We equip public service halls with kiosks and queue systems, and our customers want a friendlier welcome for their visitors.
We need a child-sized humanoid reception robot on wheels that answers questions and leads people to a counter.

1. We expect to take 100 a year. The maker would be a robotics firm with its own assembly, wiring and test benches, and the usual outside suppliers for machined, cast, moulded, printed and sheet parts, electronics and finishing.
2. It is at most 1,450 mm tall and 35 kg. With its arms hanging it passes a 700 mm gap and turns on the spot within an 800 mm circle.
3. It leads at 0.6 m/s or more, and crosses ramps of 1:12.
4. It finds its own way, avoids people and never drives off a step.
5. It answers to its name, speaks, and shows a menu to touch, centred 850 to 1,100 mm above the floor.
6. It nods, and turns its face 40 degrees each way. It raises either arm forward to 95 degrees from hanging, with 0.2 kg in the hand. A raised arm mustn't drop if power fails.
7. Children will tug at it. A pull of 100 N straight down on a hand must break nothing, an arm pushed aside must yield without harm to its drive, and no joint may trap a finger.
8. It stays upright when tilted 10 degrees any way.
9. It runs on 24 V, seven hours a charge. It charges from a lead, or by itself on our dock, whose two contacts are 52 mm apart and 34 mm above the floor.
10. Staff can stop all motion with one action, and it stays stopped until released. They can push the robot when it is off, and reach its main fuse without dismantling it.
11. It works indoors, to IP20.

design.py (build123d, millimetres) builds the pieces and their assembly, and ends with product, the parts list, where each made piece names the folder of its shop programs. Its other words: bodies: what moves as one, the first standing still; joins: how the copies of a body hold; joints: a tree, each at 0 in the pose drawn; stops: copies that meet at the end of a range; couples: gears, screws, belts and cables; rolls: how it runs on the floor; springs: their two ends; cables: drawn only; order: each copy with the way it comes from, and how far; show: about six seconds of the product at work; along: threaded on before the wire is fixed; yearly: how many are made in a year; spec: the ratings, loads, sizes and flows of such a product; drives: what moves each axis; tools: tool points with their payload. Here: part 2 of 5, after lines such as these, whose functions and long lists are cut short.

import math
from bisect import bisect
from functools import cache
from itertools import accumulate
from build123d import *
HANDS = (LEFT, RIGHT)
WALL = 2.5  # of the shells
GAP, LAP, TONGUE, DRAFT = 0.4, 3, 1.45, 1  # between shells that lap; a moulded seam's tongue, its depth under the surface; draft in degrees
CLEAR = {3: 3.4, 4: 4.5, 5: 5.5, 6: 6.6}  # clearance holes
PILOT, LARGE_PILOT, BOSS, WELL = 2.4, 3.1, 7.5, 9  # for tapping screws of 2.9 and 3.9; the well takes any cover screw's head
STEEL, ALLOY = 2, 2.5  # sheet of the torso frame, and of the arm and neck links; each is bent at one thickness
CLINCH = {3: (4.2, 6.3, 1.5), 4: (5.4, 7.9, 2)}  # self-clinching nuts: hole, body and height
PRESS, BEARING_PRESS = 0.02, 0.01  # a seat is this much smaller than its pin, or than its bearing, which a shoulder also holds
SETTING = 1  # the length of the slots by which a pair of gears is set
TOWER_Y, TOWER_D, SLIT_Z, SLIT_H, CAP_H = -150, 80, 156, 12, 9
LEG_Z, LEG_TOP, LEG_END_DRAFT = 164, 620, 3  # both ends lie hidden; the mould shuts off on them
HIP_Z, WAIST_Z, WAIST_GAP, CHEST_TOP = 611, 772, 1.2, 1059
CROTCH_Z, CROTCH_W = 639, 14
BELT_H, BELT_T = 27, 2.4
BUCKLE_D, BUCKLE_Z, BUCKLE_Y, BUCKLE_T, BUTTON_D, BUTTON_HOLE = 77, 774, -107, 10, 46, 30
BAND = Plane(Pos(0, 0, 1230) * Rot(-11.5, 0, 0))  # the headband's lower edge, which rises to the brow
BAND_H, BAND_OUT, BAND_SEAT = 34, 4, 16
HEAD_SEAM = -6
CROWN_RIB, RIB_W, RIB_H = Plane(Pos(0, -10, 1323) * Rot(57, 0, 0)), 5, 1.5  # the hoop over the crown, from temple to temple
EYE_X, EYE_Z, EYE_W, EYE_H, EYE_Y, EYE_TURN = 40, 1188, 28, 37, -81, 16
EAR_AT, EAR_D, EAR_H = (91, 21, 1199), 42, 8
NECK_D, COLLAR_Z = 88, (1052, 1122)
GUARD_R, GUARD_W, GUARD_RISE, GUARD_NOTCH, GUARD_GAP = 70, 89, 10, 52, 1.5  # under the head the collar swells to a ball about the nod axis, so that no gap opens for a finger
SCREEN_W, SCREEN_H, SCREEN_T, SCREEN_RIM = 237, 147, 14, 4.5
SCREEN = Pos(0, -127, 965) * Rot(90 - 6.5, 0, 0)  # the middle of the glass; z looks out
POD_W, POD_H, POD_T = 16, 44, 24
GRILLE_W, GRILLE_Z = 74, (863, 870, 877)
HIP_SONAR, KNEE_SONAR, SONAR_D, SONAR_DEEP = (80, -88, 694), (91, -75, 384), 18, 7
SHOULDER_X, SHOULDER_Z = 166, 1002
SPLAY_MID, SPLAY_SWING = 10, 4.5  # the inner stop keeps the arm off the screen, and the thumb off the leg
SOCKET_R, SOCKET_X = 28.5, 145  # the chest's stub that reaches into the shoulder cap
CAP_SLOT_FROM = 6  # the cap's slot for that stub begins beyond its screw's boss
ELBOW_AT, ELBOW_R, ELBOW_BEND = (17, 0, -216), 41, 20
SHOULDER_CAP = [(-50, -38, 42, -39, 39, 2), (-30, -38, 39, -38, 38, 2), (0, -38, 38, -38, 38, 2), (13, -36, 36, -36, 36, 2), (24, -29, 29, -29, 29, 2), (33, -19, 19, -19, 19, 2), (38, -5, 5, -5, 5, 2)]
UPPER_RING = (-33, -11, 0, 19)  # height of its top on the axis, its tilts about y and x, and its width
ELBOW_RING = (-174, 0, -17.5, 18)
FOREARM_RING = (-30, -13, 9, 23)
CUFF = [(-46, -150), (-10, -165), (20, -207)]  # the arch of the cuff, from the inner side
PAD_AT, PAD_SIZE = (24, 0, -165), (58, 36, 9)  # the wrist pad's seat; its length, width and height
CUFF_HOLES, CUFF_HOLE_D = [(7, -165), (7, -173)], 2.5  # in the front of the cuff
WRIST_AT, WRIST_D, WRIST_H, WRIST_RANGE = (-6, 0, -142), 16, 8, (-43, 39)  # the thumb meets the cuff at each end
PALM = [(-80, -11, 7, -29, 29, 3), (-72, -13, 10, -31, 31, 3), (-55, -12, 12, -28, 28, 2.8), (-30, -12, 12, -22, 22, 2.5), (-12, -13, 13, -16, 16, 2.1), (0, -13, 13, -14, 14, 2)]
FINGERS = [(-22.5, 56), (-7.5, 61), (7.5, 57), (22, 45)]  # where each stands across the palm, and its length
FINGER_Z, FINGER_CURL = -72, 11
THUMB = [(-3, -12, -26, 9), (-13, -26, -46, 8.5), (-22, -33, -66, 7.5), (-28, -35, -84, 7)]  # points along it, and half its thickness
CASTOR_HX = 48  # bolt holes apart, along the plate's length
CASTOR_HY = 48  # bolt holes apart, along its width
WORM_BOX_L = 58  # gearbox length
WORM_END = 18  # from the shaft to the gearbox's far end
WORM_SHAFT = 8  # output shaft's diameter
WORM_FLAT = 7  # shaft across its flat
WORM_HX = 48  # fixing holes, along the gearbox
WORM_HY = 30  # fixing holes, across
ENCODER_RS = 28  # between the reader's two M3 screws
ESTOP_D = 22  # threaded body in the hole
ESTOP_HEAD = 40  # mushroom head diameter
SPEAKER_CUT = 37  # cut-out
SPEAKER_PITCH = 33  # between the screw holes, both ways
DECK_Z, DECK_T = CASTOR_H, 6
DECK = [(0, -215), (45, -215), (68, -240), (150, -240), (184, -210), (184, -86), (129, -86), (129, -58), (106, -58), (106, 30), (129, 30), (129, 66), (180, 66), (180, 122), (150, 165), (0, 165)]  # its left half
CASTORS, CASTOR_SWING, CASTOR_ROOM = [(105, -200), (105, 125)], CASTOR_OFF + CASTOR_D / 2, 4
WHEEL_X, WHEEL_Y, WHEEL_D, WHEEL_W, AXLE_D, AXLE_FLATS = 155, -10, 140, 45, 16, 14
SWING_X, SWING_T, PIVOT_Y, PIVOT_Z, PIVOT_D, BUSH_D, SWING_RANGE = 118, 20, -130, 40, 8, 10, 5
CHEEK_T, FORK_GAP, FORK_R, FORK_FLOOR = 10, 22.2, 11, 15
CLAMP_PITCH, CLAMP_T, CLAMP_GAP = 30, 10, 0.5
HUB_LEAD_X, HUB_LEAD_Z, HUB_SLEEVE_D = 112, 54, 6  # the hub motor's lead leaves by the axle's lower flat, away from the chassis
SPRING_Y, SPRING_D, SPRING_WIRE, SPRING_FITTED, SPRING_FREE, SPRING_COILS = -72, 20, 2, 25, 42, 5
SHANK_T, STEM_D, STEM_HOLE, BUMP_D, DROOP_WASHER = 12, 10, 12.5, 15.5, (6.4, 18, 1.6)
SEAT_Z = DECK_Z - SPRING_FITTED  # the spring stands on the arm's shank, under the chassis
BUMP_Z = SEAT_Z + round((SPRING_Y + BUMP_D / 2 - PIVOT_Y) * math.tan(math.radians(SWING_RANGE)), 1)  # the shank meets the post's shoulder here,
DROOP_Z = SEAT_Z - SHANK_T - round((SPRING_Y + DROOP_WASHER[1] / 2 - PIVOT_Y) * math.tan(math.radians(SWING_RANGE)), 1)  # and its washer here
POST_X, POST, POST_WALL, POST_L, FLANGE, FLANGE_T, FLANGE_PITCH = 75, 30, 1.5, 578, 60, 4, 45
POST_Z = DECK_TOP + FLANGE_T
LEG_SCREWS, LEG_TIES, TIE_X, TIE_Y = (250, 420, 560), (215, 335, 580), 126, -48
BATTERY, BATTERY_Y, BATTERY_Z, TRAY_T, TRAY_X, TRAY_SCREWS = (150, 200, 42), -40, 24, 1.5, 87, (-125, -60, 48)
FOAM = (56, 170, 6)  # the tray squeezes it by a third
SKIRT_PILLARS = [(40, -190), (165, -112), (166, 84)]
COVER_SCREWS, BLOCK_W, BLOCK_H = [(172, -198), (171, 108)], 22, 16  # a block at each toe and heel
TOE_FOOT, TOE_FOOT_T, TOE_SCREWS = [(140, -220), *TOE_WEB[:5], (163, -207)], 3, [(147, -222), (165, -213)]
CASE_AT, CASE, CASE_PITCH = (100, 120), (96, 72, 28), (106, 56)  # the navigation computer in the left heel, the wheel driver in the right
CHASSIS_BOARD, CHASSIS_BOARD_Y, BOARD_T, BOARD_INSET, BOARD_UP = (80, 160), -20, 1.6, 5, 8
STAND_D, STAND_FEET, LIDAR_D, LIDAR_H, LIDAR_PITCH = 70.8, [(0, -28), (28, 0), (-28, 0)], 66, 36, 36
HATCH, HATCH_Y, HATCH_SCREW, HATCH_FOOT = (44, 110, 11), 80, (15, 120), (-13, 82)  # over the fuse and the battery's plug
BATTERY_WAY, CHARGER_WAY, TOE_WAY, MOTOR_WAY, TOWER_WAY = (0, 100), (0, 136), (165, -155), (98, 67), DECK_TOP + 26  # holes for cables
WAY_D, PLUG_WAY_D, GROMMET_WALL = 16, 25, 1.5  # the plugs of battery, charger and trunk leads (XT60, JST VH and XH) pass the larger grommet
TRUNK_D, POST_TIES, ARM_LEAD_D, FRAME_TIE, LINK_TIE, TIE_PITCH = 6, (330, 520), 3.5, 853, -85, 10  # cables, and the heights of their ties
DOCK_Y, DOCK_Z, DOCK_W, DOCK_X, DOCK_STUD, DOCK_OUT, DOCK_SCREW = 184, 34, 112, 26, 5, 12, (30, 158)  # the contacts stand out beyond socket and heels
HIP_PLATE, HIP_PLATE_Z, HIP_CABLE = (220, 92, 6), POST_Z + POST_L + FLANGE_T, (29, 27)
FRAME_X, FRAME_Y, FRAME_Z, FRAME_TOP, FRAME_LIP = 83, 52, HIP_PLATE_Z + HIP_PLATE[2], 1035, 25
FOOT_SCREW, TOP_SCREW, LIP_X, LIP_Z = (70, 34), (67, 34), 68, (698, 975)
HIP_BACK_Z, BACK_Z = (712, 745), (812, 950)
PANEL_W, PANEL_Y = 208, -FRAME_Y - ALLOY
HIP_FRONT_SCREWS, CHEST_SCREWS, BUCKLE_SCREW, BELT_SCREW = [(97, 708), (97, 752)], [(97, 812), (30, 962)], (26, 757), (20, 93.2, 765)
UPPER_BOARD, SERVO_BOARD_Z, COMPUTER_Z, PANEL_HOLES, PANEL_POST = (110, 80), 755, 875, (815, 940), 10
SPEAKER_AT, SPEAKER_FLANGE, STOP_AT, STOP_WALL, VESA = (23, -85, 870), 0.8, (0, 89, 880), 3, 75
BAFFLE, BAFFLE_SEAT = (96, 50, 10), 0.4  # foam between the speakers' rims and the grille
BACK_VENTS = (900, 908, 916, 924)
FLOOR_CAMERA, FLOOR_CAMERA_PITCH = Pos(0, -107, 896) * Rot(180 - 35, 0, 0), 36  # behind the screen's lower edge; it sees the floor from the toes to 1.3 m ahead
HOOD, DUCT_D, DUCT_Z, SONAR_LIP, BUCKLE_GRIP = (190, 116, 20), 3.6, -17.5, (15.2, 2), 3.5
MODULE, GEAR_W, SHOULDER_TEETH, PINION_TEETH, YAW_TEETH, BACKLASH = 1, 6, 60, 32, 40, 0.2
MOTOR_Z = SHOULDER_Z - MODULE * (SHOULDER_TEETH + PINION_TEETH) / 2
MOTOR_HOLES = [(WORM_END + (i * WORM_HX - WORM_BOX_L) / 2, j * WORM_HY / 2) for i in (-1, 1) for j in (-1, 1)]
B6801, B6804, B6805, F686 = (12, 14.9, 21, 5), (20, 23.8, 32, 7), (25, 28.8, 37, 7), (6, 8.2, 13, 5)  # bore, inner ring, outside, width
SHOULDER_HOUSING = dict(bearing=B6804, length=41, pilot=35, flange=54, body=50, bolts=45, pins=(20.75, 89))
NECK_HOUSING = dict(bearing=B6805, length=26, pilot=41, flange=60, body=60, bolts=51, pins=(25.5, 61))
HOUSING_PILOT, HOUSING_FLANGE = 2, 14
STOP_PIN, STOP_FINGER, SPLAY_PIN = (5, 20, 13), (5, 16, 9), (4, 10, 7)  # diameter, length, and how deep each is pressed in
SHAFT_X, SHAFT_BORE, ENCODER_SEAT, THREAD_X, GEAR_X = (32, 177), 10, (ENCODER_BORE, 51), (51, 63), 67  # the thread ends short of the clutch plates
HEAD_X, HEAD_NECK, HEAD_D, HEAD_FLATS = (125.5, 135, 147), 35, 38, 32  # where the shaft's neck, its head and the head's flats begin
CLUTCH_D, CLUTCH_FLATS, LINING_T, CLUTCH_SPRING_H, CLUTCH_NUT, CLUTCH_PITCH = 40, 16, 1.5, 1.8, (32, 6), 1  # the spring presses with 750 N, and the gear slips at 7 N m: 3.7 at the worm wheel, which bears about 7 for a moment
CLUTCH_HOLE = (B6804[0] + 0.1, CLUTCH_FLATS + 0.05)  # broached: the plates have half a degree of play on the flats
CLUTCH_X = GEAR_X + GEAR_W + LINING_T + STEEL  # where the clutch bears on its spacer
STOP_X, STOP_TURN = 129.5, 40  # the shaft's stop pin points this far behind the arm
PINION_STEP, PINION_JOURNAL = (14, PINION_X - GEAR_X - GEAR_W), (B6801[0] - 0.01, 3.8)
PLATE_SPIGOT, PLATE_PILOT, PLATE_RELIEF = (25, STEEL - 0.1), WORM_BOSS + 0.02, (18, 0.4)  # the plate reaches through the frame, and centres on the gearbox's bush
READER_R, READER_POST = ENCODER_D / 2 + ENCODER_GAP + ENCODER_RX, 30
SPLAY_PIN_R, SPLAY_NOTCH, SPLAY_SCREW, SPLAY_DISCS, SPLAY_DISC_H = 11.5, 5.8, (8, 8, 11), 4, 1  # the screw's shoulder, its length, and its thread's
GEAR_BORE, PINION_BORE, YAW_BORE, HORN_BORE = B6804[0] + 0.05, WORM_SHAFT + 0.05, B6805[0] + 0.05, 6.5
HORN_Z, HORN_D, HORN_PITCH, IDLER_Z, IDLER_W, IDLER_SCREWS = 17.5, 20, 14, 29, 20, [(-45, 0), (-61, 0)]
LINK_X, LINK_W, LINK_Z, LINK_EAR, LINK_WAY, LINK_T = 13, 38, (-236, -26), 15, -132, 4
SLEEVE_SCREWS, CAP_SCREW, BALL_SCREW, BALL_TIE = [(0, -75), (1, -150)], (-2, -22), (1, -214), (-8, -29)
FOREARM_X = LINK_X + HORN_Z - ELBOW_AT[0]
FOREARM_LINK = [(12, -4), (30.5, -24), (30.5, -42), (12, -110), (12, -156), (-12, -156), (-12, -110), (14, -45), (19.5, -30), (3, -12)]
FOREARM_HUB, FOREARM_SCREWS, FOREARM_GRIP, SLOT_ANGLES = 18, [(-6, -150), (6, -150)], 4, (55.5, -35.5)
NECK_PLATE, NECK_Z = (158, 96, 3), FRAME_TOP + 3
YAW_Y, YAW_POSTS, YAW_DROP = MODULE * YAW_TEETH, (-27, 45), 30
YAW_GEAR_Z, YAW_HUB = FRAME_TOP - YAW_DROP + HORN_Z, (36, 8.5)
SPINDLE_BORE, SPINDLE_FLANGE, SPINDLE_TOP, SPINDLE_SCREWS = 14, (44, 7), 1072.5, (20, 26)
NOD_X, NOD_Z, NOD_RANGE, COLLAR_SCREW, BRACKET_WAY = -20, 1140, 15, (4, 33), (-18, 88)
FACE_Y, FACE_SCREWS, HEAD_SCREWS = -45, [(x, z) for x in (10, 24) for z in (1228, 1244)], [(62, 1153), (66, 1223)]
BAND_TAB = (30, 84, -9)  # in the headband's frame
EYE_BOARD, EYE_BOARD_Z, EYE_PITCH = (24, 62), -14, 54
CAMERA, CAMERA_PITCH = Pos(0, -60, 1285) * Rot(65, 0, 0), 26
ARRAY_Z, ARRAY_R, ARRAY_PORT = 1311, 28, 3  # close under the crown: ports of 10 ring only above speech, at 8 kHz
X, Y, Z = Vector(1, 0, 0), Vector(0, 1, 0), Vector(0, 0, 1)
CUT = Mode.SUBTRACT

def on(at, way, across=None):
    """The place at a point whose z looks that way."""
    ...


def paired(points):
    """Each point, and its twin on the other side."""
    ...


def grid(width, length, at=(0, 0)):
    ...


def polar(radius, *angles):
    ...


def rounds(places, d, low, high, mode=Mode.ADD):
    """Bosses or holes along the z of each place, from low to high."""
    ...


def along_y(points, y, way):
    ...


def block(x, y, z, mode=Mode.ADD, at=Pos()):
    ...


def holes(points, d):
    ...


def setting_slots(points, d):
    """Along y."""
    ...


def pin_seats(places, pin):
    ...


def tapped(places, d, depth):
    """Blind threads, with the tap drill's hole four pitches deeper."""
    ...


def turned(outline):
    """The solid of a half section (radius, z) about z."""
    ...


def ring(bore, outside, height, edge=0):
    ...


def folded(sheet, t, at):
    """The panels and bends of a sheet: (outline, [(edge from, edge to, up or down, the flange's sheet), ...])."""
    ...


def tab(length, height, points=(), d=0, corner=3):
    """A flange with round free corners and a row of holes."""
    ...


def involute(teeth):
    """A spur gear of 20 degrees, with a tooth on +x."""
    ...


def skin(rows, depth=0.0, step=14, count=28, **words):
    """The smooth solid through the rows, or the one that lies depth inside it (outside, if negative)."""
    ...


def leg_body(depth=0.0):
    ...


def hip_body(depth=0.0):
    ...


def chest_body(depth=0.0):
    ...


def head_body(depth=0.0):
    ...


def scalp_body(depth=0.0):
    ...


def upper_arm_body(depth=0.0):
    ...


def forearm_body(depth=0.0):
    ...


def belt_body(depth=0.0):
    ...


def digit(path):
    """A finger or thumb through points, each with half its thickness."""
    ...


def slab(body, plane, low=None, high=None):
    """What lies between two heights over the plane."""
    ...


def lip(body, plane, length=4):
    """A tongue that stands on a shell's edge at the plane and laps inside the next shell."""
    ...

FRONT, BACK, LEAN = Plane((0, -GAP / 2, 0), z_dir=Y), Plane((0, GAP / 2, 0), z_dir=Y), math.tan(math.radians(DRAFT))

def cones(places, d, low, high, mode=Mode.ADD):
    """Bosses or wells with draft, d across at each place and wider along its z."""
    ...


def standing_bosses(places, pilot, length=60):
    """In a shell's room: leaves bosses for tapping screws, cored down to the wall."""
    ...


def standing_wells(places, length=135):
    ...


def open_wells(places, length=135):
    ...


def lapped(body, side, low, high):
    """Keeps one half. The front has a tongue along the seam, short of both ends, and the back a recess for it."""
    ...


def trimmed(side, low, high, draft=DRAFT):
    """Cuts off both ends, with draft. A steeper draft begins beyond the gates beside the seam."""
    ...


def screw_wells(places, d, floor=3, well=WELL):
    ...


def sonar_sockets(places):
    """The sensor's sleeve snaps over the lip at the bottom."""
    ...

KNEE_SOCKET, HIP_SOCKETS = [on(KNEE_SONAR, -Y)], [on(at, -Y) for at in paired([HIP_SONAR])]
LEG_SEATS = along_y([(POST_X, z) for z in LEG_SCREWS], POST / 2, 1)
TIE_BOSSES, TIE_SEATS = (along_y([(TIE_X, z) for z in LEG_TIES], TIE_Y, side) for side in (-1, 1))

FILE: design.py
@cache
def make_left_leg_back():
    with BuildPart() as shell:
        add(leg_body())
        lapped(leg_body, 1, LEG_Z, LEG_TOP)
        with BuildPart(mode=CUT):
            add(leg_body(WALL))
            standing_wells(LEG_SEATS + TIE_SEATS)
        cones(TIE_SEATS, WELL + 4, 0, 10 - TIE_Y)
        open_wells(LEG_SEATS + TIE_SEATS)
        trimmed(1, LEG_Z, LEG_TOP, LEG_END_DRAFT)
    return shell.part


def make_right_leg_back():
    return mirror(make_left_leg_back(), Plane.YZ)


BUTTON = on((0, BUCKLE_Y, BUCKLE_Z), -Y)
BUCKLE_SEATS = along_y(paired([BUCKLE_SCREW]), BUCKLE_Y + BUCKLE_T, 1)
BELT_SEATS = [on(at, Y) for at in paired([BELT_SCREW])]
HIP_FRONT_SEATS, CHEST_SEATS = (along_y(paired(points), PANEL_Y, -1) for points in (HIP_FRONT_SCREWS, CHEST_SCREWS))
HIP_BACK_SEATS, BACK_SEATS = (along_y(paired([(LIP_X, z) for z in heights]), FRAME_Y, 1) for heights in (HIP_BACK_Z, BACK_Z))
SCREEN_SEATS = [SCREEN * Pos(x, y, -SCREEN_T - WALL) * Rot(180, 0, 0) for x, y in grid(VESA, VESA)]
SCREEN_PILLARS = [on(at.position, Y) for at in SCREEN_SEATS]
SPEAKERS = [on(at, -Y, X) for at in paired([SPEAKER_AT])]
SPEAKER_SEATS = [at * Pos(p) for at in SPEAKERS for p in grid(SPEAKER_PITCH, SPEAKER_PITCH)]
SOCKETS = [on((0, 0, SHOULDER_Z), X * hand) for hand in HANDS]
POD = SCREEN * Pos(0, SCREEN_H / 2 + SCREEN_RIM, 1 - POD_T / 2) * Rot(0, 0, -90)  # above the screen, clear of the arms
DUCT = on((0, 0, DUCT_Z - 1 + POD_T / 2), X)  # in the pod's frame: the microphones' leads run through it to the hood
STOP = on(STOP_AT, Y, X)
HIP_ENDS, CHEST_ENDS = (HIP_Z, WAIST_Z - WAIST_GAP / 2), (WAIST_Z + WAIST_GAP / 2, CHEST_TOP)


def crotch_way(side, grow=0):
    with BuildSketch(Plane((0, LAP, CROTCH_Z - 40), x_dir=Z, z_dir=side * Y)) as slot:
        SlotOverall(80 + 2 * grow, CROTCH_W + 2 * grow)
    return extrude(slot.sketch, 120, taper=-DRAFT, mode=Mode.PRIVATE)


def make_hip_front():
    with BuildPart() as shell:
        add(hip_body())
        lapped(hip_body, -1, *HIP_ENDS)
        with BuildPart(mode=CUT):
            add(hip_body(WALL))
            add(crotch_way(-1, WALL), mode=CUT)
            standing_bosses(HIP_FRONT_SEATS, LARGE_PILOT)
            cones([at * Pos(0, 0, BUCKLE_GRIP) * Rot(180, 0, 0) for at in BUCKLE_SEATS], BOSS, 0, 10, CUT)
            cones(HIP_SOCKETS, SONAR_D + 4, -SONAR_DEEP, 10, CUT)
        add(crotch_way(-1), mode=CUT)
        cones(BUCKLE_SEATS, BOSS - 0.5, 0, 3)
        rounds(BUCKLE_SEATS, CLEAR[3], 0, 7, CUT)
        cones([BUTTON], BUTTON_HOLE + 12, -30, 0, CUT)
        sonar_sockets(HIP_SOCKETS)
        trimmed(-1, *HIP_ENDS)
    return shell.part


def make_hip_back():
    with BuildPart() as shell:
        add(hip_body())
        lapped(hip_body, 1, *HIP_ENDS)
        with BuildPart(mode=CUT):
            add(hip_body(WALL))
            add(crotch_way(1, WALL), mode=CUT)
            standing_wells(HIP_BACK_SEATS)
            cones(BELT_SEATS, PILOT + 4, -10, 0, CUT)
        add(crotch_way(1), mode=CUT)
        open_wells(HIP_BACK_SEATS)
        rounds(BELT_SEATS, PILOT, -10, 0, CUT)
        trimmed(1, *HIP_ENDS)
    return shell.part


def shoulder_stubs(side, depth=0.0):
    with BuildPart() as stubs:
        rounds(SOCKETS, 2 * (SOCKET_R - depth), 100, SOCKET_X + 1)
        for hand in HANDS:
            split(bisect_by=Plane((hand * SOCKET_X, 0, 0), z_dir=(hand, side * LEAN, 0)), keep=Keep.BOTTOM)
    return stubs.part


def chest_openings(side):
    rounds(SOCKETS, 2 * (SOCKET_R - WALL), 100, SOCKET_X + 1, CUT)
    rounds([(0, 0, COLLAR_Z[0])], NECK_D + 2, -8, 20, CUT)
    trimmed(side, *CHEST_ENDS)


def screen_pillars(d, start, end):
    """Along the mould's pull, and cut to the tilt of the screen."""
    with BuildPart() as pillars:
        cones(SCREEN_PILLARS, d, -2, end)
        split(bisect_by=Plane(SCREEN_SEATS[0]).offset(start))
    return pillars.part


def make_chest():
    with BuildPart() as shell:
        add([chest_body(), shoulder_stubs(-1), screen_pillars(WELL + 8, 0, 32)])
        lapped(chest_body, -1, *CHEST_ENDS)
        with BuildPart(mode=CUT):
            add([chest_body(WALL), screen_pillars(WELL + 4, WALL, 32)])
            standing_bosses(CHEST_SEATS, LARGE_PILOT)
            standing_bosses(SPEAKER_SEATS, PILOT, 20)
        rounds(SCREEN_PILLARS, 5, -2, 6, CUT)
        rounds([on(SCREEN.position, Y)], 16, 0, 50, CUT)  # the screen's cable
        with BuildSketch(Plane.XZ.offset(-SPEAKER_AT[1] + 6)):
            with Locations(*[(0, z) for z in GRILLE_Z]):
                SlotOverall(GRILLE_W, 3.5)
        extrude(amount=15, mode=CUT)
        cones([BUTTON], BUTTON_HOLE + 12, -30, 0, CUT)
        chest_openings(-1)
    return shell.part


def make_back():
    with BuildPart() as shell:
        add([chest_body(), shoulder_stubs(1)])
        lapped(chest_body, 1, *CHEST_ENDS)
        with BuildPart(mode=CUT):
            add(chest_body(WALL))
            standing_wells(BACK_SEATS)
            cones([STOP], ESTOP_HEAD + 12, -STOP_WALL, 10, CUT)
        open_wells(BACK_SEATS)
        cones([STOP], ESTOP_HEAD + 8, 0, 10, CUT)
        rounds([STOP], ESTOP_D + 0.3, -STOP_WALL, 0, CUT)  # the panel hole of IEC 60947-5-1
        with BuildSketch(Plane.XZ.offset(-60)):
            with Locations(*paired([(56, z) for z in BACK_VENTS])):
                SlotOverall(44, 3.5)
        extrude(amount=-45, mode=CUT)
        chest_openings(1)
    return shell.part


# ================================================================ Belt and screen

def make_belt_front():
    with BuildPart() as belt:
        add(slab(slab(belt_body(-BELT_T - 0.6), Plane.XY, WAIST_Z - BELT_H / 2, WAIST_Z + BELT_H / 2), FRONT, None, 0))
        with BuildPart() as buckle:
            rounds([BUTTON], BUCKLE_D, -BUCKLE_T - 0.5, 0)
            fillet(buckle.edges().sort_by(Axis.Y)[0], 4)
        add(belt_body(-0.6), mode=CUT)
        rounds([BUTTON], BUTTON_HOLE + 0.3, -20, 0, CUT)
        rounds([BUTTON], BUTTON_HOLE + 10, -20, -BUCKLE_T + 2, CUT)
        rounds(BUCKLE_SEATS, BOSS + 0.5, 0, 4, CUT)
        rounds(BUCKLE_SEATS, PILOT, -7, 0, CUT)
    return belt.part


def make_belt_back():
    with BuildPart() as belt:
        add(belt_body(-BELT_T - 0.6))
        rounds(BELT_SEATS, CLEAR[3], -6, 0, CUT)
        rounds(BELT_SEATS, 6.5, 0, 6, CUT)
        add(belt_body(-0.6), mode=CUT)
        block((-160, 160), (GAP / 2, 110), (WAIST_Z - BELT_H / 2, WAIST_Z + BELT_H / 2), Mode.INTERSECT)
    return belt.part


FLOOR_CAMERA_SEATS = [FLOOR_CAMERA * Pos(hand * FLOOR_CAMERA_PITCH / 2, 0, 0) for hand in HANDS]


def make_screen_housing():
    """About the middle of the glass."""
    duct, reach = [SCREEN.inverse() * POD * DUCT], (SCREEN_H - HOOD[1]) / 2 + SCREEN_RIM + WALL
    lens, *seats = (SCREEN.inverse() * at for at in (FLOOR_CAMERA, *FLOOR_CAMERA_SEATS))
    with BuildPart() as housing:
        with BuildSketch(Plane.XY.offset(0.5)):
            RectangleRounded(SCREEN_W + 2 * SCREEN_RIM, SCREEN_H + 2 * SCREEN_RIM, 10)
        extrude(amount=-SCREEN_T - WALL - 0.5)
        fillet(housing.edges().group_by(Axis.Z)[-1] + housing.edges().group_by(Axis.Z)[0], 2)
        with BuildPart():  # the hood that closes the gap to the chest
            with BuildSketch(Plane.XY.offset(-SCREEN_T - WALL)):
                RectangleRounded(*HOOD)
                RectangleRounded(HOOD[0] - 2 * WALL, HOOD[1] - 2 * WALL, HOOD[2] - WALL, mode=CUT)
            extrude(amount=-42)
            rounds(seats, BOSS, -11, 0)
            rounds(seats, PILOT, -9, 0, CUT)
            rounds([lens], 8, -16, 0, CUT)  # the floor camera's cable
            add(SCREEN.inverse() * chest_body(-0.6), mode=CUT)
        rounds(duct, 10, 0, reach - 1)
        with BuildSketch(Plane.XY.offset(-SCREEN_T)):
            RectangleRounded(SCREEN_W + 0.8, SCREEN_H + 0.8, 6.4)
        extrude(amount=SCREEN_T + 1, mode=CUT)
        rounds(grid(VESA, VESA), CLEAR[4], -SCREEN_T - WALL, 0, CUT)  # VESA 75
        rounds([(0, 0, 0)], 16, -SCREEN_T - WALL, 0, CUT)
        rounds(duct, 6.2, 0, SCREEN_RIM - 0.7, CUT)
        rounds(duct, DUCT_D, 0, reach + 6, CUT)
    return housing.part


def make_microphone_pod():
    with BuildPart() as pod:
        block((-POD_W, 0), (-POD_H / 2, POD_H / 2), (-POD_T / 2, POD_T / 2))
        fillet(pod.edges().filter_by(Axis.Z).group_by(Axis.X)[0], 4)
        rounds([DUCT], 6, 0, SCREEN_RIM - 1)  # its peg
        rounds([(-POD_W / 2, y, 0) for y in (-11, 11)], 9.8, -POD_T / 2, POD_T / 2 - 2, CUT)
        rounds([(-POD_W / 2, y, 0) for y in (-11, 11)], 5, 0, POD_T, CUT)
        block((-POD_W / 2 - 3, -WALL), (-11, 11), (-POD_T / 2, 2), CUT)  # the leads' way
        rounds([DUCT], DUCT_D, -WALL, SCREEN_RIM, CUT)
    return pod.part


def make_speaker_baffle():
    """Parts the speakers' fronts from the room in the torso."""
    middles = paired([(SPEAKER_AT[0], 0)])
    with BuildPart() as baffle:
        with BuildSketch():
            RectangleRounded(*BAFFLE[:2], 6)
            holes(middles, SPEAKER_CUT - 2)
            holes([p for at in middles for p in grid(SPEAKER_PITCH, SPEAKER_PITCH, at)], BOSS)
        extrude(amount=BAFFLE[2])
    return baffle.part


# ================================================================ Arms

def ring_plane(sizes, drop=0):
    return Plane(Pos(0, 0, sizes[0]) * Rot(sizes[2], sizes[1], 0)).offset(-drop * sizes[3])


def flipped(plane):
    return Plane(plane.origin, z_dir=-plane.z_dir)


CAP_SEAT, BALL_SEAT = along_y([CAP_SCREW, (BALL_SCREW[0] - ELBOW_AT[0], BALL_SCREW[1] - ELBOW_AT[2])], LINK_W / 2, 1)
SLEEVE_SEATS = along_y(SLEEVE_SCREWS, LINK_W / 2, 1)
FOREARM_SEATS = [on((FOREARM_X + LINK_T, y, z), X) for y, z in FOREARM_SCREWS]
PAD = on(PAD_AT, X, Z)


@cache
def make_left_shoulder_cap():
    with BuildPart() as cap:
        add(slab(skin(SHOULDER_CAP, step=6, count=16), ring_plane(UPPER_RING), GAP))
        with BuildPart(mode=CUT):
            add(skin(SHOULDER_CAP, WALL, step=6, count=16))
            rounds([CAP_SEAT], 7 + 2 * WALL, 0, 30, CUT)
        with BuildSketch(Plane(Rot(0, SPLAY_MID - 90, 0) * Pos(-3.5, 0, CAP_SLOT_FROM))):
            SlotCenterToCenter(7, 2 * SOCKET_R + 5)
        extrude(amount=60, mode=CUT)
        block((-60, -10), (-LINK_W / 2 - 1, LINK_W / 2 + 1), (-60, 0), CUT)  # lets the cap slide on past the link
        screw_wells([CAP_SEAT], CLEAR[3], well=7)
    return cap.part


def make_right_shoulder_cap():
    return mirror(make_left_shoulder_cap(), Plane.YZ)


@cache
def make_left_shoulder_ring():
    with BuildPart() as band:
        add(slab(upper_arm_body(), ring_plane(UPPER_RING), -UPPER_RING[3], 0))
        add(upper_arm_body(WALL), mode=CUT)
        add(lip(upper_arm_body, flipped(ring_plane(UPPER_RING, 1))))
    return band.part


def make_right_shoulder_ring():
    return mirror(make_left_shoulder_ring(), Plane.YZ)


@cache
def make_left_upper_arm():
    with BuildPart() as shell:
        add(slab(slab(upper_arm_body(), ring_plane(UPPER_RING, 1), None, 0), ring_plane(ELBOW_RING), 0))
        with BuildPart(mode=CUT):
            add(upper_arm_body(WALL))
            rounds(SLEEVE_SEATS, 7 + 2 * WALL, 0, 40, CUT)
        screw_wells(SLEEVE_SEATS, CLEAR[3], well=7)
    return shell.part


def make_right_upper_arm():
    return mirror(make_left_upper_arm(), Plane.YZ)


@cache
def make_left_elbow_ring():
    with BuildPart() as band:
        add(slab(upper_arm_body(), ring_plane(ELBOW_RING), -ELBOW_RING[3], 0))
        add(upper_arm_body(WALL), mode=CUT)
        add(lip(upper_arm_body, ring_plane(ELBOW_RING)))
    return band.part


def make_right_elbow_ring():
    return mirror(make_left_elbow_ring(), Plane.YZ)


def elbow_half(side):
    """Half of the ball, about the elbow."""
    tie, web = along_y([BALL_TIE], 0, side), LINK_X - ELBOW_AT[0]
    with BuildPart() as half:
        Sphere(ELBOW_R, rotation=(90, 0, 0))
        split(bisect_by=Plane((0, 0, 0), z_dir=Y * side))
        with BuildPart(mode=CUT):
            Sphere(ELBOW_R - WALL, rotation=(90, 0, 0))
            rounds(tie, 7 + 2 * WALL if side > 0 else BOSS, 0, ELBOW_R, CUT)
            if side > 0:
                rounds([BALL_SEAT], 7 + 2 * WALL, 0, ELBOW_R, CUT)
        block((web - 27.5, web + IDLER_Z + 4.8), (-12.5, 12.5), (10, ELBOW_R), CUT)  # the servo and its bracket
        block((web - 20, web + 1), (-LINK_W / 2 - 0.6, LINK_W / 2 + 0.6), (10, ELBOW_R), CUT)  # the upper arm link
        with BuildSketch(Plane.YZ.offset(FOREARM_X - 0.7)):  # the forearm link's sweep
            Polygon((0, 0), *polar(2 * ELBOW_R, SLOT_ANGLES[1] - 90, -90, SLOT_ANGLES[0] - 90), align=None)
        extrude(amount=LINK_T + 1.4, mode=CUT)
        if side > 0:
            screw_wells([*tie, BALL_SEAT], CLEAR[3], well=7)
        else:
            rounds(tie, PILOT, 0, 10, CUT)
    return half.part


@cache
def make_left_elbow_front():
    return elbow_half(-1)


def make_right_elbow_front():
    return mirror(make_left_elbow_front(), Plane.YZ)


@cache
def make_left_elbow_back():
    return elbow_half(1)


def make_right_elbow_back():
    return mirror(make_left_elbow_back(), Plane.YZ)


@cache
def make_left_forearm_ring():
    with BuildPart() as band:
        add(slab(forearm_body(), ring_plane(FOREARM_RING), -FOREARM_RING[3], 0))
        add(slab(forearm_body(WALL), ring_plane(FOREARM_RING), None, -WALL), mode=CUT)
        add(on((0, 0, 0), X, Z) * Solid.make_sphere(ELBOW_R + 1), mode=CUT)
        add(lip(forearm_body, flipped(ring_plane(FOREARM_RING, 1))))
        block((FOREARM_X - 1, FOREARM_X + LINK_T + 1), (0, FOREARM_LINK[1][0] + 1), (-40, 0), CUT)  # the link's way
    return band.part


def make_right_forearm_ring():
    return mirror(make_left_forearm_ring(), Plane.YZ)


def pad_seat(grow, low, high, mode):
    add(Solid.extrude(PAD * Pos(0, 0, low) * Face(Wire([Edge.make_ellipse(PAD_SIZE[0] / 2 + grow, PAD_SIZE[1] / 2 + grow)])), X * (high - low)), mode=mode)


@cache
def make_left_forearm():
    floor = WRIST_AT[2]
    with BuildPart() as shell:
        add(slab(forearm_body(), ring_plane(FOREARM_RING, 1), None, 0))
        pad_seat(0.3, -10, 0, Mode.ADD)
        with BuildPart(mode=CUT):
            add(forearm_body(WALL))
            pad_seat(WALL, -WALL, 20, CUT)
            block((-50, 50), (-50, 50), (floor, floor + 4), CUT)
            rounds([WRIST_AT], WRIST_D + 8, 0, WRIST_H, CUT)
            rounds(FOREARM_SEATS, 11, 0, 20, CUT)
            block((FOREARM_X - GAP - WALL, FOREARM_X + LINK_T + WALL), (-50, 50), (-104, -92), CUT)
        block((FOREARM_X - GAP, FOREARM_X + LINK_T), (-12.5, 19), (-160, -90), CUT)  # the link's slot
        with BuildSketch(Plane.XZ):
            with BuildLine():
                ThreePointArc(*CUFF)
                Polyline(CUFF[2], (60, CUFF[2][1]), (60, -240), (CUFF[0][0], -240), CUFF[0])
            make_face()
        extrude(amount=60, both=True, mode=CUT)
        pad_seat(0.3, 0, 20, CUT)
        rounds(along_y(CUFF_HOLES, 0, -1), CUFF_HOLE_D, 25, 40, CUT)
        rounds([WRIST_AT], WRIST_D + GAP, 0, WRIST_H, CUT)
        screw_wells(FOREARM_SEATS, CLEAR[3], FOREARM_GRIP, 7)
    return shell.part


def make_right_forearm():
    return mirror(make_left_forearm(), Plane.YZ)


@cache
def make_wrist_pad():
    length, width, height = PAD_SIZE
    with BuildPart() as pad:
        for z, share in ((0, 1), (0.35 * height, 0.96), (0.7 * height, 0.76), (0.92 * height, 0.44), (height, 0.12)):
            with BuildSketch(Plane.XY.offset(z)):
                Ellipse(share * length / 2, share * width / 2)
        loft()
    return pad.part


@cache
def make_left_hand():
    """About the wrist."""
    with BuildPart() as hand:
        add(skin(PALM, step=8, count=20))
        for y, length in FINGERS:
            add(digit([(-2 - FINGER_CURL * t * t, y * (1 + 0.08 * t), FINGER_Z - length * t, r) for t, r in ((0, 6.8), (0.3, 8), (0.6, 7.5), (0.88, 6.5), (0.97, 5), (1, 3))]))
        add(digit(THUMB))
        rounds([(0, 0, 0)], WRIST_D, -2, WRIST_H + 0.6)  # the spigot
        chamfer(hand.edges().sort_by(Axis.Z)[-1], 0.5)
        rounds([(0, 0, 0)], 3.1, WRIST_H - 14, WRIST_H + 1, CUT)
    return hand.part


def make_right_hand():
    return mirror(make_left_hand(), Plane.YZ)



FACE_SEAM = Plane((0, HEAD_SEAM, 0), z_dir=Y)
EYES = [Pos(hand * EYE_X, EYE_Y, EYE_Z) * Rot(0, 0, hand * EYE_TURN) * Rot(90, 0, 0) for hand in HANDS]
EYE_SEATS = [eye * Pos(0, y, EYE_BOARD_Z) for eye in EYES for y in (-EYE_PITCH / 2, EYE_PITCH / 2)]
EARS = [on((hand * EAR_AT[0], *EAR_AT[1:]), (hand, 0.1, -0.16)) for hand in HANDS]
FACE_SEATS = along_y(FACE_SCREWS, FACE_Y, -1)
BAND_SEATS = [BAND.location * on(at, Y) for at in paired([BAND_TAB])]
CAMERA_SEATS = [CAMERA * Pos(hand * CAMERA_PITCH / 2, 0, 0) for hand in HANDS]
ARRAY_SEATS = [Pos(x, y, ARRAY_Z) for x, y in polar(ARRAY_R, 90, 210, 330)]
ARRAY_MICROPHONES = polar(ARRAY_R - 6, *range(0, 360, 60))
COLLAR_SEATS = [Pos(COLLAR_SCREW[0], side * COLLAR_SCREW[1], SPINDLE_TOP + ALLOY) for side in (-1, 1)]


def ovals(places, width, height, low, high, mode):
    add([at * Pos(0, 0, low) * Solid.extrude(Face(Wire([Edge.make_ellipse(width / 2, height / 2)])), Z * (high - low)) for at in places], mode=mode)


def neck_ball(grow=0.0):
    """A ball about the nod axis, with flat sides, cut off a little above its middle."""
    with BuildPart() as ball:
        with Locations((0, 0, NOD_Z)):
            Sphere(GUARD_R + grow, rotation=(0, -90, 0))
        block((-GUARD_W / 2 - grow, GUARD_W / 2 + grow), (-NECK_D, NECK_D), (CHEST_TOP, NOD_Z + GUARD_RISE), Mode.INTERSECT)
    return ball.part


def make_face_shell():
    pillars = along_y(paired(HEAD_SCREWS), HEAD_SEAM, -1)
    with BuildPart() as face:
        add(slab(head_body(), FACE_SEAM, None, 0))
        with BuildPart(mode=CUT):
            add(head_body(WALL))
            rounds(pillars + FACE_SEATS, BOSS, 0, 100, CUT)
            ovals(EYES, EYE_W + 9, EYE_H + 8, -5, 15, CUT)
            rounds(EYE_SEATS, 7, 0, 25, CUT)
        add(lip(head_body, FACE_SEAM))
        split(bisect_by=BAND.offset(BAND_SEAT), keep=Keep.BOTTOM)
        add(neck_ball(GUARD_GAP), mode=CUT)
        ovals(EYES, EYE_W + 0.4, EYE_H + 0.4, -6, 15, CUT)
        rounds(pillars + FACE_SEATS, PILOT, 0, 12, CUT)
        rounds(EYE_SEATS, PILOT, 0, 9, CUT)
    return face.part


def make_rear_head_shell():
    pillars = along_y(paired(HEAD_SCREWS), HEAD_SEAM, 1)
    with BuildPart() as shell:
        add(slab(slab(head_body(), FACE_SEAM, 0), BAND, None, BAND_SEAT))
        rounds(EARS, EAR_D + 0.6, -8, 0)
        with BuildPart(mode=CUT):
            add(head_body(WALL))
            rounds(pillars, 7 + 2 * WALL, 0, 110, CUT)
            rounds(BAND_SEATS, 7 + 2 * WALL, 0, 20, CUT)
            rounds(EARS, EAR_D - 2, -WALL, 10, CUT)
        add(neck_ball(GUARD_GAP), mode=CUT)
        screw_wells(pillars + BAND_SEATS, CLEAR[3], well=7)
        rounds(EARS, EAR_D + 0.6, 0, 10, CUT)
        rounds(EARS, 10.2, -WALL, 0, CUT)
    return shell.part


@cache
def make_ear():
    with BuildPart() as ear:
        with BuildSketch(Plane.XZ):
            with BuildLine():
                Polyline((0, EAR_H), (0, -WALL - 1), (5, -WALL - 1), (5, 0), (EAR_D / 2, 0), (EAR_D / 2, EAR_H / 2))
                ThreePointArc((EAR_D / 2, EAR_H / 2), (EAR_D / 4, 0.87 * EAR_H), (0, EAR_H))
            make_face()
        revolve(axis=Axis.Z)
    return ear.part


def make_headband():
    with BuildPart() as band:
        add(slab(scalp_body(-BAND_OUT), BAND, 0, BAND_H))
        add(slab(scalp_body(-1), BAND, None, BAND_SEAT), mode=CUT)
        add(slab(scalp_body(WALL), BAND, BAND_SEAT + WALL), mode=CUT)
        add(slab(scalp_body(-0.6), BAND, BAND_H - 1), mode=CUT)  # the crown's seat
        add(scalp_body(9), mode=CUT)  # leaves a ledge on the head
        x, y, z = BAND_TAB
        for hand in HANDS:
            block((hand * x - 6, hand * x + 6), (y - 9, y), (z - 6, BAND_SEAT + WALL), at=BAND.location)
        block((-x, x), (-90, -84), (BAND_SEAT - 5, BAND_SEAT + WALL), at=BAND.location * Pos(0, 6, 0))  # a hook behind the brow
        rounds(BAND_SEATS, PILOT, -9, 0, CUT)
    return band.part


def make_crown():
    ducts = [(x, y, ARRAY_Z) for x, y in ARRAY_MICROPHONES]
    with BuildPart() as crown:
        add(slab(scalp_body(), BAND, BAND_H - 1))
        add(slab(slab(scalp_body(-RIB_H), CROWN_RIB, -RIB_W / 2, RIB_W / 2), BAND, BAND_H + GAP))
        with BuildPart(mode=CUT):
            add(scalp_body(WALL))
            rounds(CAMERA_SEATS + ARRAY_SEATS, BOSS, 0, 40, CUT)
            rounds(ducts, 9, GAP, 40, CUT)  # each microphone stands in a duct of its own
        rounds(CAMERA_SEATS + ARRAY_SEATS, PILOT, 0, 8.5, CUT)
        rounds([CAMERA], 9, 0, 40, CUT)
        rounds(ducts, 6, 0, 2.2, CUT)
        rounds(ducts, ARRAY_PORT, 0, 40, CUT)
    return crown.part


@cache
def make_eye_lens():
    with BuildPart() as lens:
        for z, share in ((0, 1), (1.2, 0.8), (2, 0.5), (2.4, 0.15)):
            with BuildSketch(Plane.XY.offset(z)):
                Ellipse(share * EYE_W / 2, share * EYE_H / 2)
        loft()
        ovals([Pos()], EYE_W, EYE_H, -5, 0, Mode.ADD)
        ovals([Pos()], EYE_W + 5, EYE_H + 5, -6.5, -5, Mode.ADD)
    return lens.part


def make_neck_collar():
    seat = SPINDLE_TOP + ALLOY
    with BuildPart() as collar:
        rounds([(0, 0, 0)], NECK_D, *COLLAR_Z)
        add(neck_ball())
        with BuildPart(mode=CUT):
            rounds([(0, 0, 0)], NECK_D - 2 * WALL, *COLLAR_Z)
            add(neck_ball(-WALL))
            for side in (-1, 1):
                block((COLLAR_SCREW[0] - 9, COLLAR_SCREW[0] + 9), (side * (COLLAR_SCREW[1] - 5), side * NECK_D), (seat, seat + 3.5), CUT)
        rounds(COLLAR_SEATS, CLEAR[3], 0, 4, CUT)
        block((-NECK_D, NECK_D), (-GUARD_NOTCH / 2, GUARD_NOTCH / 2), (COLLAR_Z[1], NOD_Z + GUARD_RISE), CUT)  # the nod servo goes in from the side
    return collar.part


# ================================================================ Chassis and legs

CASTOR_HOLES = [p for at in paired(CASTORS) for p in grid(CASTOR_HX, CASTOR_HY, at)]
POST_HOLES = [p for at in paired([(POST_X, 0)]) for p in grid(FLANGE_PITCH, FLANGE_PITCH, at)]
FORK_HOLES = paired([(SWING_X + side * (FORK_GAP + CHEEK_T) / 2, PIVOT_Y) for side in (-1, 1)])
TRAY_HOLES = paired([(TRAY_X, y) for y in TRAY_SCREWS])
CASE_HOLES = [p for at in paired([CASE_AT]) for p in grid(*CASE_PITCH, at)]
STAND_HOLES = [(x, TOWER_Y + y) for x, y in STAND_FEET]
DECK_WAYS = paired([TOE_WAY, MOTOR_WAY])


def board_holes(size, at=(0, 0)):
    return grid(size[0] - 2 * BOARD_INSET, size[1] - 2 * BOARD_INSET, at)

def make_chassis_plate():
    with BuildPart() as plate:
        with BuildSketch() as outline:
            Polygon(*DECK[1:-1], *[(-x, y) for x, y in DECK[-2:0:-1]], align=None)
            fillet(outline.vertices(), 8)
            holes(CASTOR_HOLES + POST_HOLES + paired([(SWING_X, SPRING_Y)]), 6)
            holes(FORK_HOLES, CLEAR[5])
            holes(TRAY_HOLES + paired(SKIRT_PILLARS), 4)
            holes(CASE_HOLES + paired([*TOE_SCREWS, HATCH_SCREW]) + board_holes(CHASSIS_BOARD, (0, CHASSIS_BOARD_Y)), 3)
            holes(STAND_HOLES + paired(COVER_SCREWS) + paired([DOCK_SCREW]), CLEAR[3])
            holes(DECK_WAYS, WAY_D)
            holes([BATTERY_WAY, CHARGER_WAY], PLUG_WAY_D)
        extrude(amount=DECK_T, dir=Z)
    return plate.part


# The swing arm, about its pivot: x runs back to the axle, y is up
AXLE_AT, SPRING_AT, SHANK_TOP, CLAMP_HALF = WHEEL_Y - PIVOT_Y, SPRING_Y - PIVOT_Y, SEAT_Z - PIVOT_Z, CLAMP_PITCH / 2 + 8
CLAMP_FACE = (WHEEL_D - AXLE_FLATS) / 2 + CLAMP_GAP - PIVOT_Z
SWING_OUTLINE = [(-11, -11), (16, -11), (SPRING_AT - 22, SHANK_TOP - SHANK_T), (SPRING_AT + 24, SHANK_TOP - SHANK_T), (AXLE_AT - CLAMP_HALF - 4, CLAMP_FACE), (AXLE_AT + CLAMP_HALF, CLAMP_FACE),
                 (AXLE_AT + CLAMP_HALF, CLAMP_FACE + 26), (AXLE_AT - CLAMP_HALF - 5, CLAMP_FACE + 26), (SPRING_AT + 14, SHANK_TOP), (SPRING_AT - 18, SHANK_TOP), (16, 11), (-11, 11)]
SHANK_HOLE = on((SPRING_AT, SHANK_TOP, SWING_T / 2), Y)
CLAMP_SCREWS = [on((AXLE_AT + side * CLAMP_PITCH / 2, CLAMP_FACE, SWING_T / 2), -Y) for side in (-1, 1)]


@cache
def make_swing_arm():
    with BuildPart() as arm:
        with BuildSketch() as outline:
            Polygon(*SWING_OUTLINE, align=None)
            fillet(outline.vertices(), 4.5)
            with Locations((AXLE_AT, CLAMP_FACE - CLAMP_GAP - 5)):
                RectangleRounded(AXLE_D + 0.2, 2 * (AXLE_FLATS + 5), 4.1, mode=CUT)
            holes([(0, 0)], BUSH_D)
        extrude(amount=SWING_T, dir=Z)
        rounds([SHANK_HOLE], STEM_HOLE, -SHANK_T, 0, CUT)
        tapped(CLAMP_SCREWS, 5, 13)
    return arm.part


@cache
def make_axle_clamp():
    with BuildPart() as clamp:
        with BuildSketch():
            RectangleRounded(SWING_T, CLAMP_PITCH + 16, 3)
            holes([(0, side * CLAMP_PITCH / 2) for side in (-1, 1)], CLEAR[5])
            with Locations((-SWING_T / 2, 0)):  # the motor's lead
                SlotCenterToCenter(2 * (HUB_LEAD_X - SWING_X) + SWING_T, HUB_SLEEVE_D + 2, mode=CUT)
        extrude(amount=CLAMP_T)
    return clamp.part


# The fork, about the middle of its foot: y is down
FORK_W, FORK_H = FORK_GAP + 2 * CHEEK_T, DECK_Z - PIVOT_Z + FORK_R
FORK_EYE = on((FORK_W / 2, DECK_Z - PIVOT_Z, FORK_R), X)
FORK_FEET = [on((side * (FORK_W - CHEEK_T) / 2, 0, FORK_R), -Y) for side in (-1, 1)]


@cache
def make_pivot_fork():
    with BuildPart() as fork:
        with BuildSketch():
            with Locations((0, FORK_H / 2)):
                RectangleRounded(FORK_W, FORK_H, 1)
            with Locations((0, FORK_FLOOR + FORK_H)):
                RectangleRounded(FORK_GAP, 2 * FORK_H, 4.1, mode=CUT)
        extrude(amount=2 * FORK_R)
        rounds([FORK_EYE], PIVOT_D - PRESS, -FORK_W, 0, CUT)
        tapped(FORK_FEET, 5, 9)
    return fork.part


SPRING_POST = [(STEM_D / 2 - 0.3, 0), (STEM_D / 2, 0.3), (STEM_D / 2, BUMP_Z - DROOP_Z), (BUMP_D / 2, BUMP_Z - DROOP_Z), (BUMP_D / 2, DECK_Z - DROOP_Z)]


@cache
def make_spring_post():
    with BuildPart() as post:
        add(turned([(CLEAR[6] / 2, 0), *SPRING_POST, (CLEAR[6] / 2, SPRING_POST[-1][1])]))
    return post.part


@cache
def make_wheel_spring():
    with BuildPart() as spring:
        add(ring(SPRING_D - 2 * SPRING_WIRE, SPRING_D, SPRING_FITTED))
    return spring.part


def tray_sheet():
    half, length = BATTERY[0] / 2 + 1 - TRAY_T, BATTERY[1] + 2 - 2 * TRAY_T
    wall = DECK_Z - BATTERY_Z - 3 * TRAY_T
    flange = lambda side: tab(length, TRAY_X + 6.5 - half - 3 * TRAY_T, [(length / 2 + side * (y - BATTERY_Y), TRAY_X - half - 3 * TRAY_T) for y in TRAY_SCREWS], CLEAR[4])
    with BuildSketch() as side_wall:
        Rectangle(length, wall, align=(Align.MIN, Align.MIN))
    with BuildSketch() as floor:
        Rectangle(2 * half, length)
        with GridLocations(64, 90, 2, 2):
            RectangleRounded(44, 66, 8, mode=CUT)
    ends = [((-side * 40, side * length / 2), (side * 40, side * length / 2), 1, tab(80, 12)) for side in (1, -1)]
    return floor.sketch, ends + [((side * half, side * length / 2), (side * half, -side * length / 2), 1, (side_wall.sketch, [((0, wall), (length, wall), -1, flange(-side))])) for side in (1, -1)]


def make_battery_tray():
    with BuildPart() as tray:
        add(folded(tray_sheet(), TRAY_T, Pos()))
    return tray.part


def make_battery_pad():
    with BuildPart() as pad:
        with BuildSketch():
            RectangleRounded(*FOAM[:2], 6)
        extrude(amount=FOAM[2])
    return pad.part


CONTACT = [(DOCK_STUD / 2 - 0.5, -12), (DOCK_STUD / 2, -11.5), (DOCK_STUD / 2, 0), (8, 0), (8, DOCK_OUT - 1), (7, DOCK_OUT)]
POST_PILOTS = along_y([(0, z - POST_Z) for z in LEG_SCREWS], POST / 2, 1)


@cache
def make_dock_contact():
    with BuildPart() as contact:
        add(turned([(0, CONTACT[0][1]), *CONTACT, (0, CONTACT[-1][1])]))
    return contact.part


@cache
def make_leg_post():
    with BuildPart() as post:
        with BuildSketch():
            RectangleRounded(POST, POST, 2 * POST_WALL)
            RectangleRounded(POST - 2 * POST_WALL, POST - 2 * POST_WALL, POST_WALL, mode=CUT)
        extrude(amount=POST_L)
        rounds(POST_PILOTS, LARGE_PILOT, -2 * POST_WALL, 0, CUT)
    return post.part


@cache
def make_post_flange():
    with BuildPart() as flange:
        with BuildSketch():
            RectangleRounded(FLANGE, FLANGE, 6)
            holes(grid(FLANGE_PITCH, FLANGE_PITCH), CLEAR[6])
            holes([(0, 0)], 20)
        extrude(amount=FLANGE_T)
    return flange.part


# ================================================================ Torso frame

FOOT_HOLES = [p for hand in HANDS for p in ((hand * FOOT_SCREW[0], side * FOOT_SCREW[1]) for side in (-1, 1))]
TOP_HOLES = grid(2 * TOP_SCREW[0], 2 * TOP_SCREW[1])
PANEL_SCREWS = paired([(LIP_X, z) for z in HIP_BACK_Z + BACK_Z])
UPPER_HOLES = board_holes(UPPER_BOARD, (0, SERVO_BOARD_Z)) + board_holes(UPPER_BOARD, (0, COMPUTER_Z))


def make_hip_plate():
    with BuildPart() as plate:
        with BuildSketch():
            RectangleRounded(*HIP_PLATE[:2], 15)
            holes(POST_HOLES, CLEAR[6])
            holes(FOOT_HOLES, 6)
            holes(paired([HIP_CABLE]), PLUG_WAY_D)
        extrude(amount=HIP_PLATE[2])
    return plate.part


def side_frame_sheet():
    """Seen from inside: x runs forward on the left side, y is the height over the floor."""
    bend = 2 * STEEL
    half, low, top, lip_h, lip_l = FRAME_Y - bend, FRAME_Z + bend, FRAME_TOP - bend, FRAME_LIP - bend, LIP_Z[1] - LIP_Z[0]
    reach = lambda x: FRAME_X - x - bend
    with BuildSketch() as web:
        with Locations((0, (low + top) / 2)):
            Rectangle(2 * half, top - low)
        with Locations((0, 732), (0, 812)):
            RectangleRounded(60, 64, 12, mode=CUT)
        holes([(0, SHOULDER_Z)], SHOULDER_HOUSING["pilot"] + 0.2)
        holes([(x, SHOULDER_Z + y) for x, y in polar(SHOULDER_HOUSING["bolts"] / 2, 45, 135, 225, 315)], CLEAR[4])
        setting_slots([(y, MOTOR_Z + x) for x, y in MOTOR_HOLES], CLEAR[4])
        holes([(0, MOTOR_Z)], PLATE_SPIGOT[0] + 2 * SETTING)
        holes([(READER_R, SHOULDER_Z + side * ENCODER_RS / 2) for side in (-1, 1)], CLEAR[3])
        holes(paired([(TIE_PITCH / 2, FRAME_TIE)]), CLEAR[4])
    heights = [z - LIP_Z[0] for z in HIP_BACK_Z + BACK_Z]
    lips = [((-half, LIP_Z[0]), (-half, LIP_Z[1]), 1, tab(lip_l, lip_h, [(h, reach(LIP_X)) for h in heights], CLINCH[4][0])),
            ((half, LIP_Z[1]), (half, LIP_Z[0]), 1, tab(lip_l, lip_h, [(lip_l - h, reach(LIP_X)) for h in heights], CLINCH[4][0]))]
    foot = ((44, low), (-44, low), 1, tab(88, lip_h - 1, [(44 + side * FOOT_SCREW[1], reach(FOOT_SCREW[0])) for side in (-1, 1)], CLEAR[6]))
    tabs = [((side * TOP_SCREW[1] - 11, top), (side * TOP_SCREW[1] + 11, top), 1, tab(22, lip_h, [(11, reach(TOP_SCREW[0]))], CLINCH[4][0])) for side in (-1, 1)]
    return web.sketch, [*tabs, foot, *lips]


@cache
def make_side_frame():
    with BuildPart() as frame:
        add(folded(side_frame_sheet(), STEEL, Pos()))
    return frame.part


def make_board_panel():
    with BuildPart() as panel:
        with BuildSketch():
            with Locations((0, sum(LIP_Z) / 2)):
                RectangleRounded(PANEL_W, LIP_Z[1] - LIP_Z[0], 8)
            holes(PANEL_SCREWS, CLEAR[4])
            holes(paired(HIP_FRONT_SCREWS + CHEST_SCREWS), CLEAR[4])
            holes(UPPER_HOLES, CLINCH[3][0])
            holes([(0, z) for z in PANEL_HOLES], WAY_D)
        extrude(amount=ALLOY)
    return panel.part


def make_neck_plate():
    with BuildPart() as plate:
        with BuildSketch():
            RectangleRounded(*NECK_PLATE[:2], 8)
            holes([(0, 0)], NECK_HOUSING["pilot"] + 0.3)
            holes(TOP_HOLES + polar(NECK_HOUSING["bolts"] / 2, 45, 135, 225, 315), CLEAR[4])
            holes([(x, YAW_Y) for x in YAW_POSTS], CLEAR[4])
        extrude(amount=NECK_PLATE[2])
    return plate.part


# ================================================================ Shoulder and neck drives

def housing_sections(bearing, length, pilot, flange, body, **_):
    """The outside and the bore (radius, z) of a housing for two bearings, about its seat on the frame."""
    seat, width, start = (bearing[2] - BEARING_PRESS) / 2, bearing[3], -HOUSING_PILOT
    step = [(flange / 2, HOUSING_FLANGE), (body / 2, HOUSING_FLANGE + (flange - body) / 2)] if flange > body else []
    outside = [(pilot / 2 - 0.3, start), (pilot / 2, start + 0.3), (pilot / 2, 0), (flange / 2, 0), *step, (body / 2, length - 0.5), (body / 2 - 0.5, length)]
    bore = [(seat + 0.4, start), (seat, start + 0.4), (seat, start + width), (seat - 1.2, start + width), (seat - 1.2, length - width), (seat, length - width), (seat, length - 0.4), (seat + 0.4, length)]
    return outside, bore


def housing_holes(length, bolts, pins, **_):
    """The places of a housing's screws and of its two stop pins, which stand to each side of +x."""
    return [on((x, y, 0), -Z) for x, y in polar(bolts / 2, 45, 135, 225, 315)], [Pos(x, y, length) for x, y in polar(pins[0], pins[1], -pins[1])]


def bearing_housing(sizes):
    (outside, bore), (screws, pins) = housing_sections(**sizes), housing_holes(**sizes)
    with BuildPart() as housing:
        add(turned(outside + bore[::-1]))
        tapped(screws, 4, 8)
        pin_seats(pins, STOP_PIN)
    return housing.part


@cache
def make_shoulder_housing():
    return bearing_housing(SHOULDER_HOUSING)


def make_neck_housing():
    return bearing_housing(NECK_HOUSING)


SHAFT_SEAT = FRAME_X + SHOULDER_HOUSING["length"]
SHAFT_OUTSIDE = [(ENCODER_SEAT[0] / 2 - 0.5, SHAFT_X[0]), (ENCODER_SEAT[0] / 2, SHAFT_X[0] + 0.5), (ENCODER_SEAT[0] / 2, ENCODER_SEAT[1]), (B6804[0] / 2 - 1, ENCODER_SEAT[1]), (B6804[0] / 2, ENCODER_SEAT[1] + 1),
                 (B6804[0] / 2, SHAFT_SEAT), (B6804[1] / 2, SHAFT_SEAT), (B6804[1] / 2, HEAD_X[0]), (HEAD_NECK / 2, HEAD_X[0]), (HEAD_NECK / 2, HEAD_X[1] - 1.5), (HEAD_D / 2, HEAD_X[1]), (HEAD_D / 2, SHAFT_X[1] - 1), (HEAD_D / 2 - 1, SHAFT_X[1])]
SHAFT_STOPS = [on((x, y, STOP_X), (x, y, 0)) for x, y in polar(HEAD_NECK / 2, STOP_TURN, -STOP_TURN)]
SPLAY_THREADS = [on((0, side * HEAD_FLATS / 2, SHOULDER_X), Y * side) for side in (-1, 1)]
SPLAY_STOPS = [on((0, side * HEAD_FLATS / 2, SHOULDER_X - SPLAY_PIN_R), Y * side) for side in (-1, 1)]


@cache
def make_shoulder_shaft():
    """z is the robot's x on the left side, and x is down the arm."""
    with BuildPart() as shaft:
        add(turned([(SHAFT_BORE / 2, SHAFT_X[0]), *SHAFT_OUTSIDE, (SHAFT_BORE / 2, SHAFT_X[1])]))
        for side in (-1, 1):
            block((-HEAD_D, HEAD_D), (side * HEAD_FLATS / 2, side * HEAD_D), (HEAD_X[2], SHAFT_X[1]), CUT)
            block((-HEAD_D, HEAD_D), (side * CLUTCH_FLATS / 2, side * HEAD_D), (ENCODER_SEAT[1], CLUTCH_X + 1), CUT)
        rounds(SPLAY_THREADS, 6, -HEAD_FLATS / 2, 0, CUT)
        pin_seats(SHAFT_STOPS, STOP_FINGER)
        pin_seats(SPLAY_STOPS, SPLAY_PIN)
    return shaft.part


def sleeve(bearing, length):
    with BuildPart() as spacer:
        add(ring(bearing[0] + 0.1, bearing[1] - 0.3, length))
    return spacer.part


@cache
def make_shoulder_spacer():
    return sleeve(B6804, SHOULDER_HOUSING["length"] + HOUSING_PILOT - 2 * B6804[3])


@cache
def make_clutch_spacer():
    return sleeve(B6804, FRAME_X - HOUSING_PILOT - CLUTCH_X)


def make_neck_spacer():
    return sleeve(B6805, NECK_HOUSING["length"] + HOUSING_PILOT - 2 * B6805[3])


@cache
def make_clutch_plate():
    with BuildPart() as plate:
        with BuildSketch():
            Circle(CLUTCH_D / 2)
            with BuildSketch(mode=CUT):
                Circle(CLUTCH_HOLE[0] / 2)
                Rectangle(CLUTCH_D, CLUTCH_HOLE[1], mode=Mode.INTERSECT)
        extrude(amount=STEEL)
    return plate.part


@cache
def make_shoulder_gear():
    with BuildPart() as gear:
        add(involute(SHOULDER_TEETH))
        rounds([(0, 0, 0)], GEAR_BORE, 0, GEAR_W, CUT)
    return gear.part


PINION_OUTSIDE = [(PINION_JOURNAL[0] / 2 - 0.3, -PINION_STEP[1] - PINION_JOURNAL[1]), (PINION_JOURNAL[0] / 2, 0.3 - PINION_STEP[1] - PINION_JOURNAL[1]), (PINION_JOURNAL[0] / 2, -PINION_STEP[1]), (PINION_STEP[0] / 2, -PINION_STEP[1]), (PINION_STEP[0] / 2, 0)]
PINION_FLAT = WORM_FLAT - WORM_SHAFT / 2 + 0.03


@cache
def make_shoulder_pinion():
    with BuildPart() as pinion:
        add([involute(PINION_TEETH), turned([(0, PINION_OUTSIDE[0][1]), *PINION_OUTSIDE, (0, 0)])])
        with BuildSketch():  # the motor's D shaft
            Circle(PINION_BORE / 2)
            split(bisect_by=Plane.YZ.offset(PINION_FLAT), keep=Keep.BOTTOM)
        extrude(amount=2 * GEAR_W, both=True, mode=CUT)
    return pinion.part


@cache
def make_pinion_plate():
    """About the motor's shaft; x is up."""
    with BuildPart() as plate:
        with BuildSketch():
            with Locations((WORM_END - WORM_BOX_L / 2, 0)):
                RectangleRounded(WORM_HX + 12, WORM_HY + 12, 6)
            holes(MOTOR_HOLES, CLEAR[4])
        extrude(amount=B6801[3])
        rounds([(0, 0, 0)], PLATE_SPIGOT[0], -PLATE_SPIGOT[1], 0)
        rounds([(0, 0, 0)], B6801[2] - BEARING_PRESS, 0, B6801[3], CUT)
        rounds([(0, 0, 0)], PLATE_RELIEF[0], -PLATE_RELIEF[1], 0, CUT)
        rounds([(0, 0, 0)], PLATE_PILOT, -PLATE_SPIGOT[1], 0, CUT)
    return plate.part


YAW_SPIGOT = (B6805[1] - 0.3, NECK_Z - HOUSING_PILOT - YAW_GEAR_Z)  # it bears on the bearing's inner ring
YAW_SCREW = on((YAW_HUB[0] / 2, 0, -YAW_HUB[1] / 2), X)


def make_yaw_gear():
    with BuildPart() as gear:
        add(involute(YAW_TEETH))
        rounds([(0, 0, 0)], YAW_HUB[0], -YAW_HUB[1], 0)
        rounds([(0, 0, 0)], YAW_SPIGOT[0], GEAR_W, YAW_SPIGOT[1])
        rounds([(0, 0, 0)], YAW_BORE, -YAW_HUB[1], YAW_SPIGOT[1], CUT)
        rounds([YAW_SCREW], 4, -YAW_HUB[0] / 2, 0, CUT)
    return gear.part
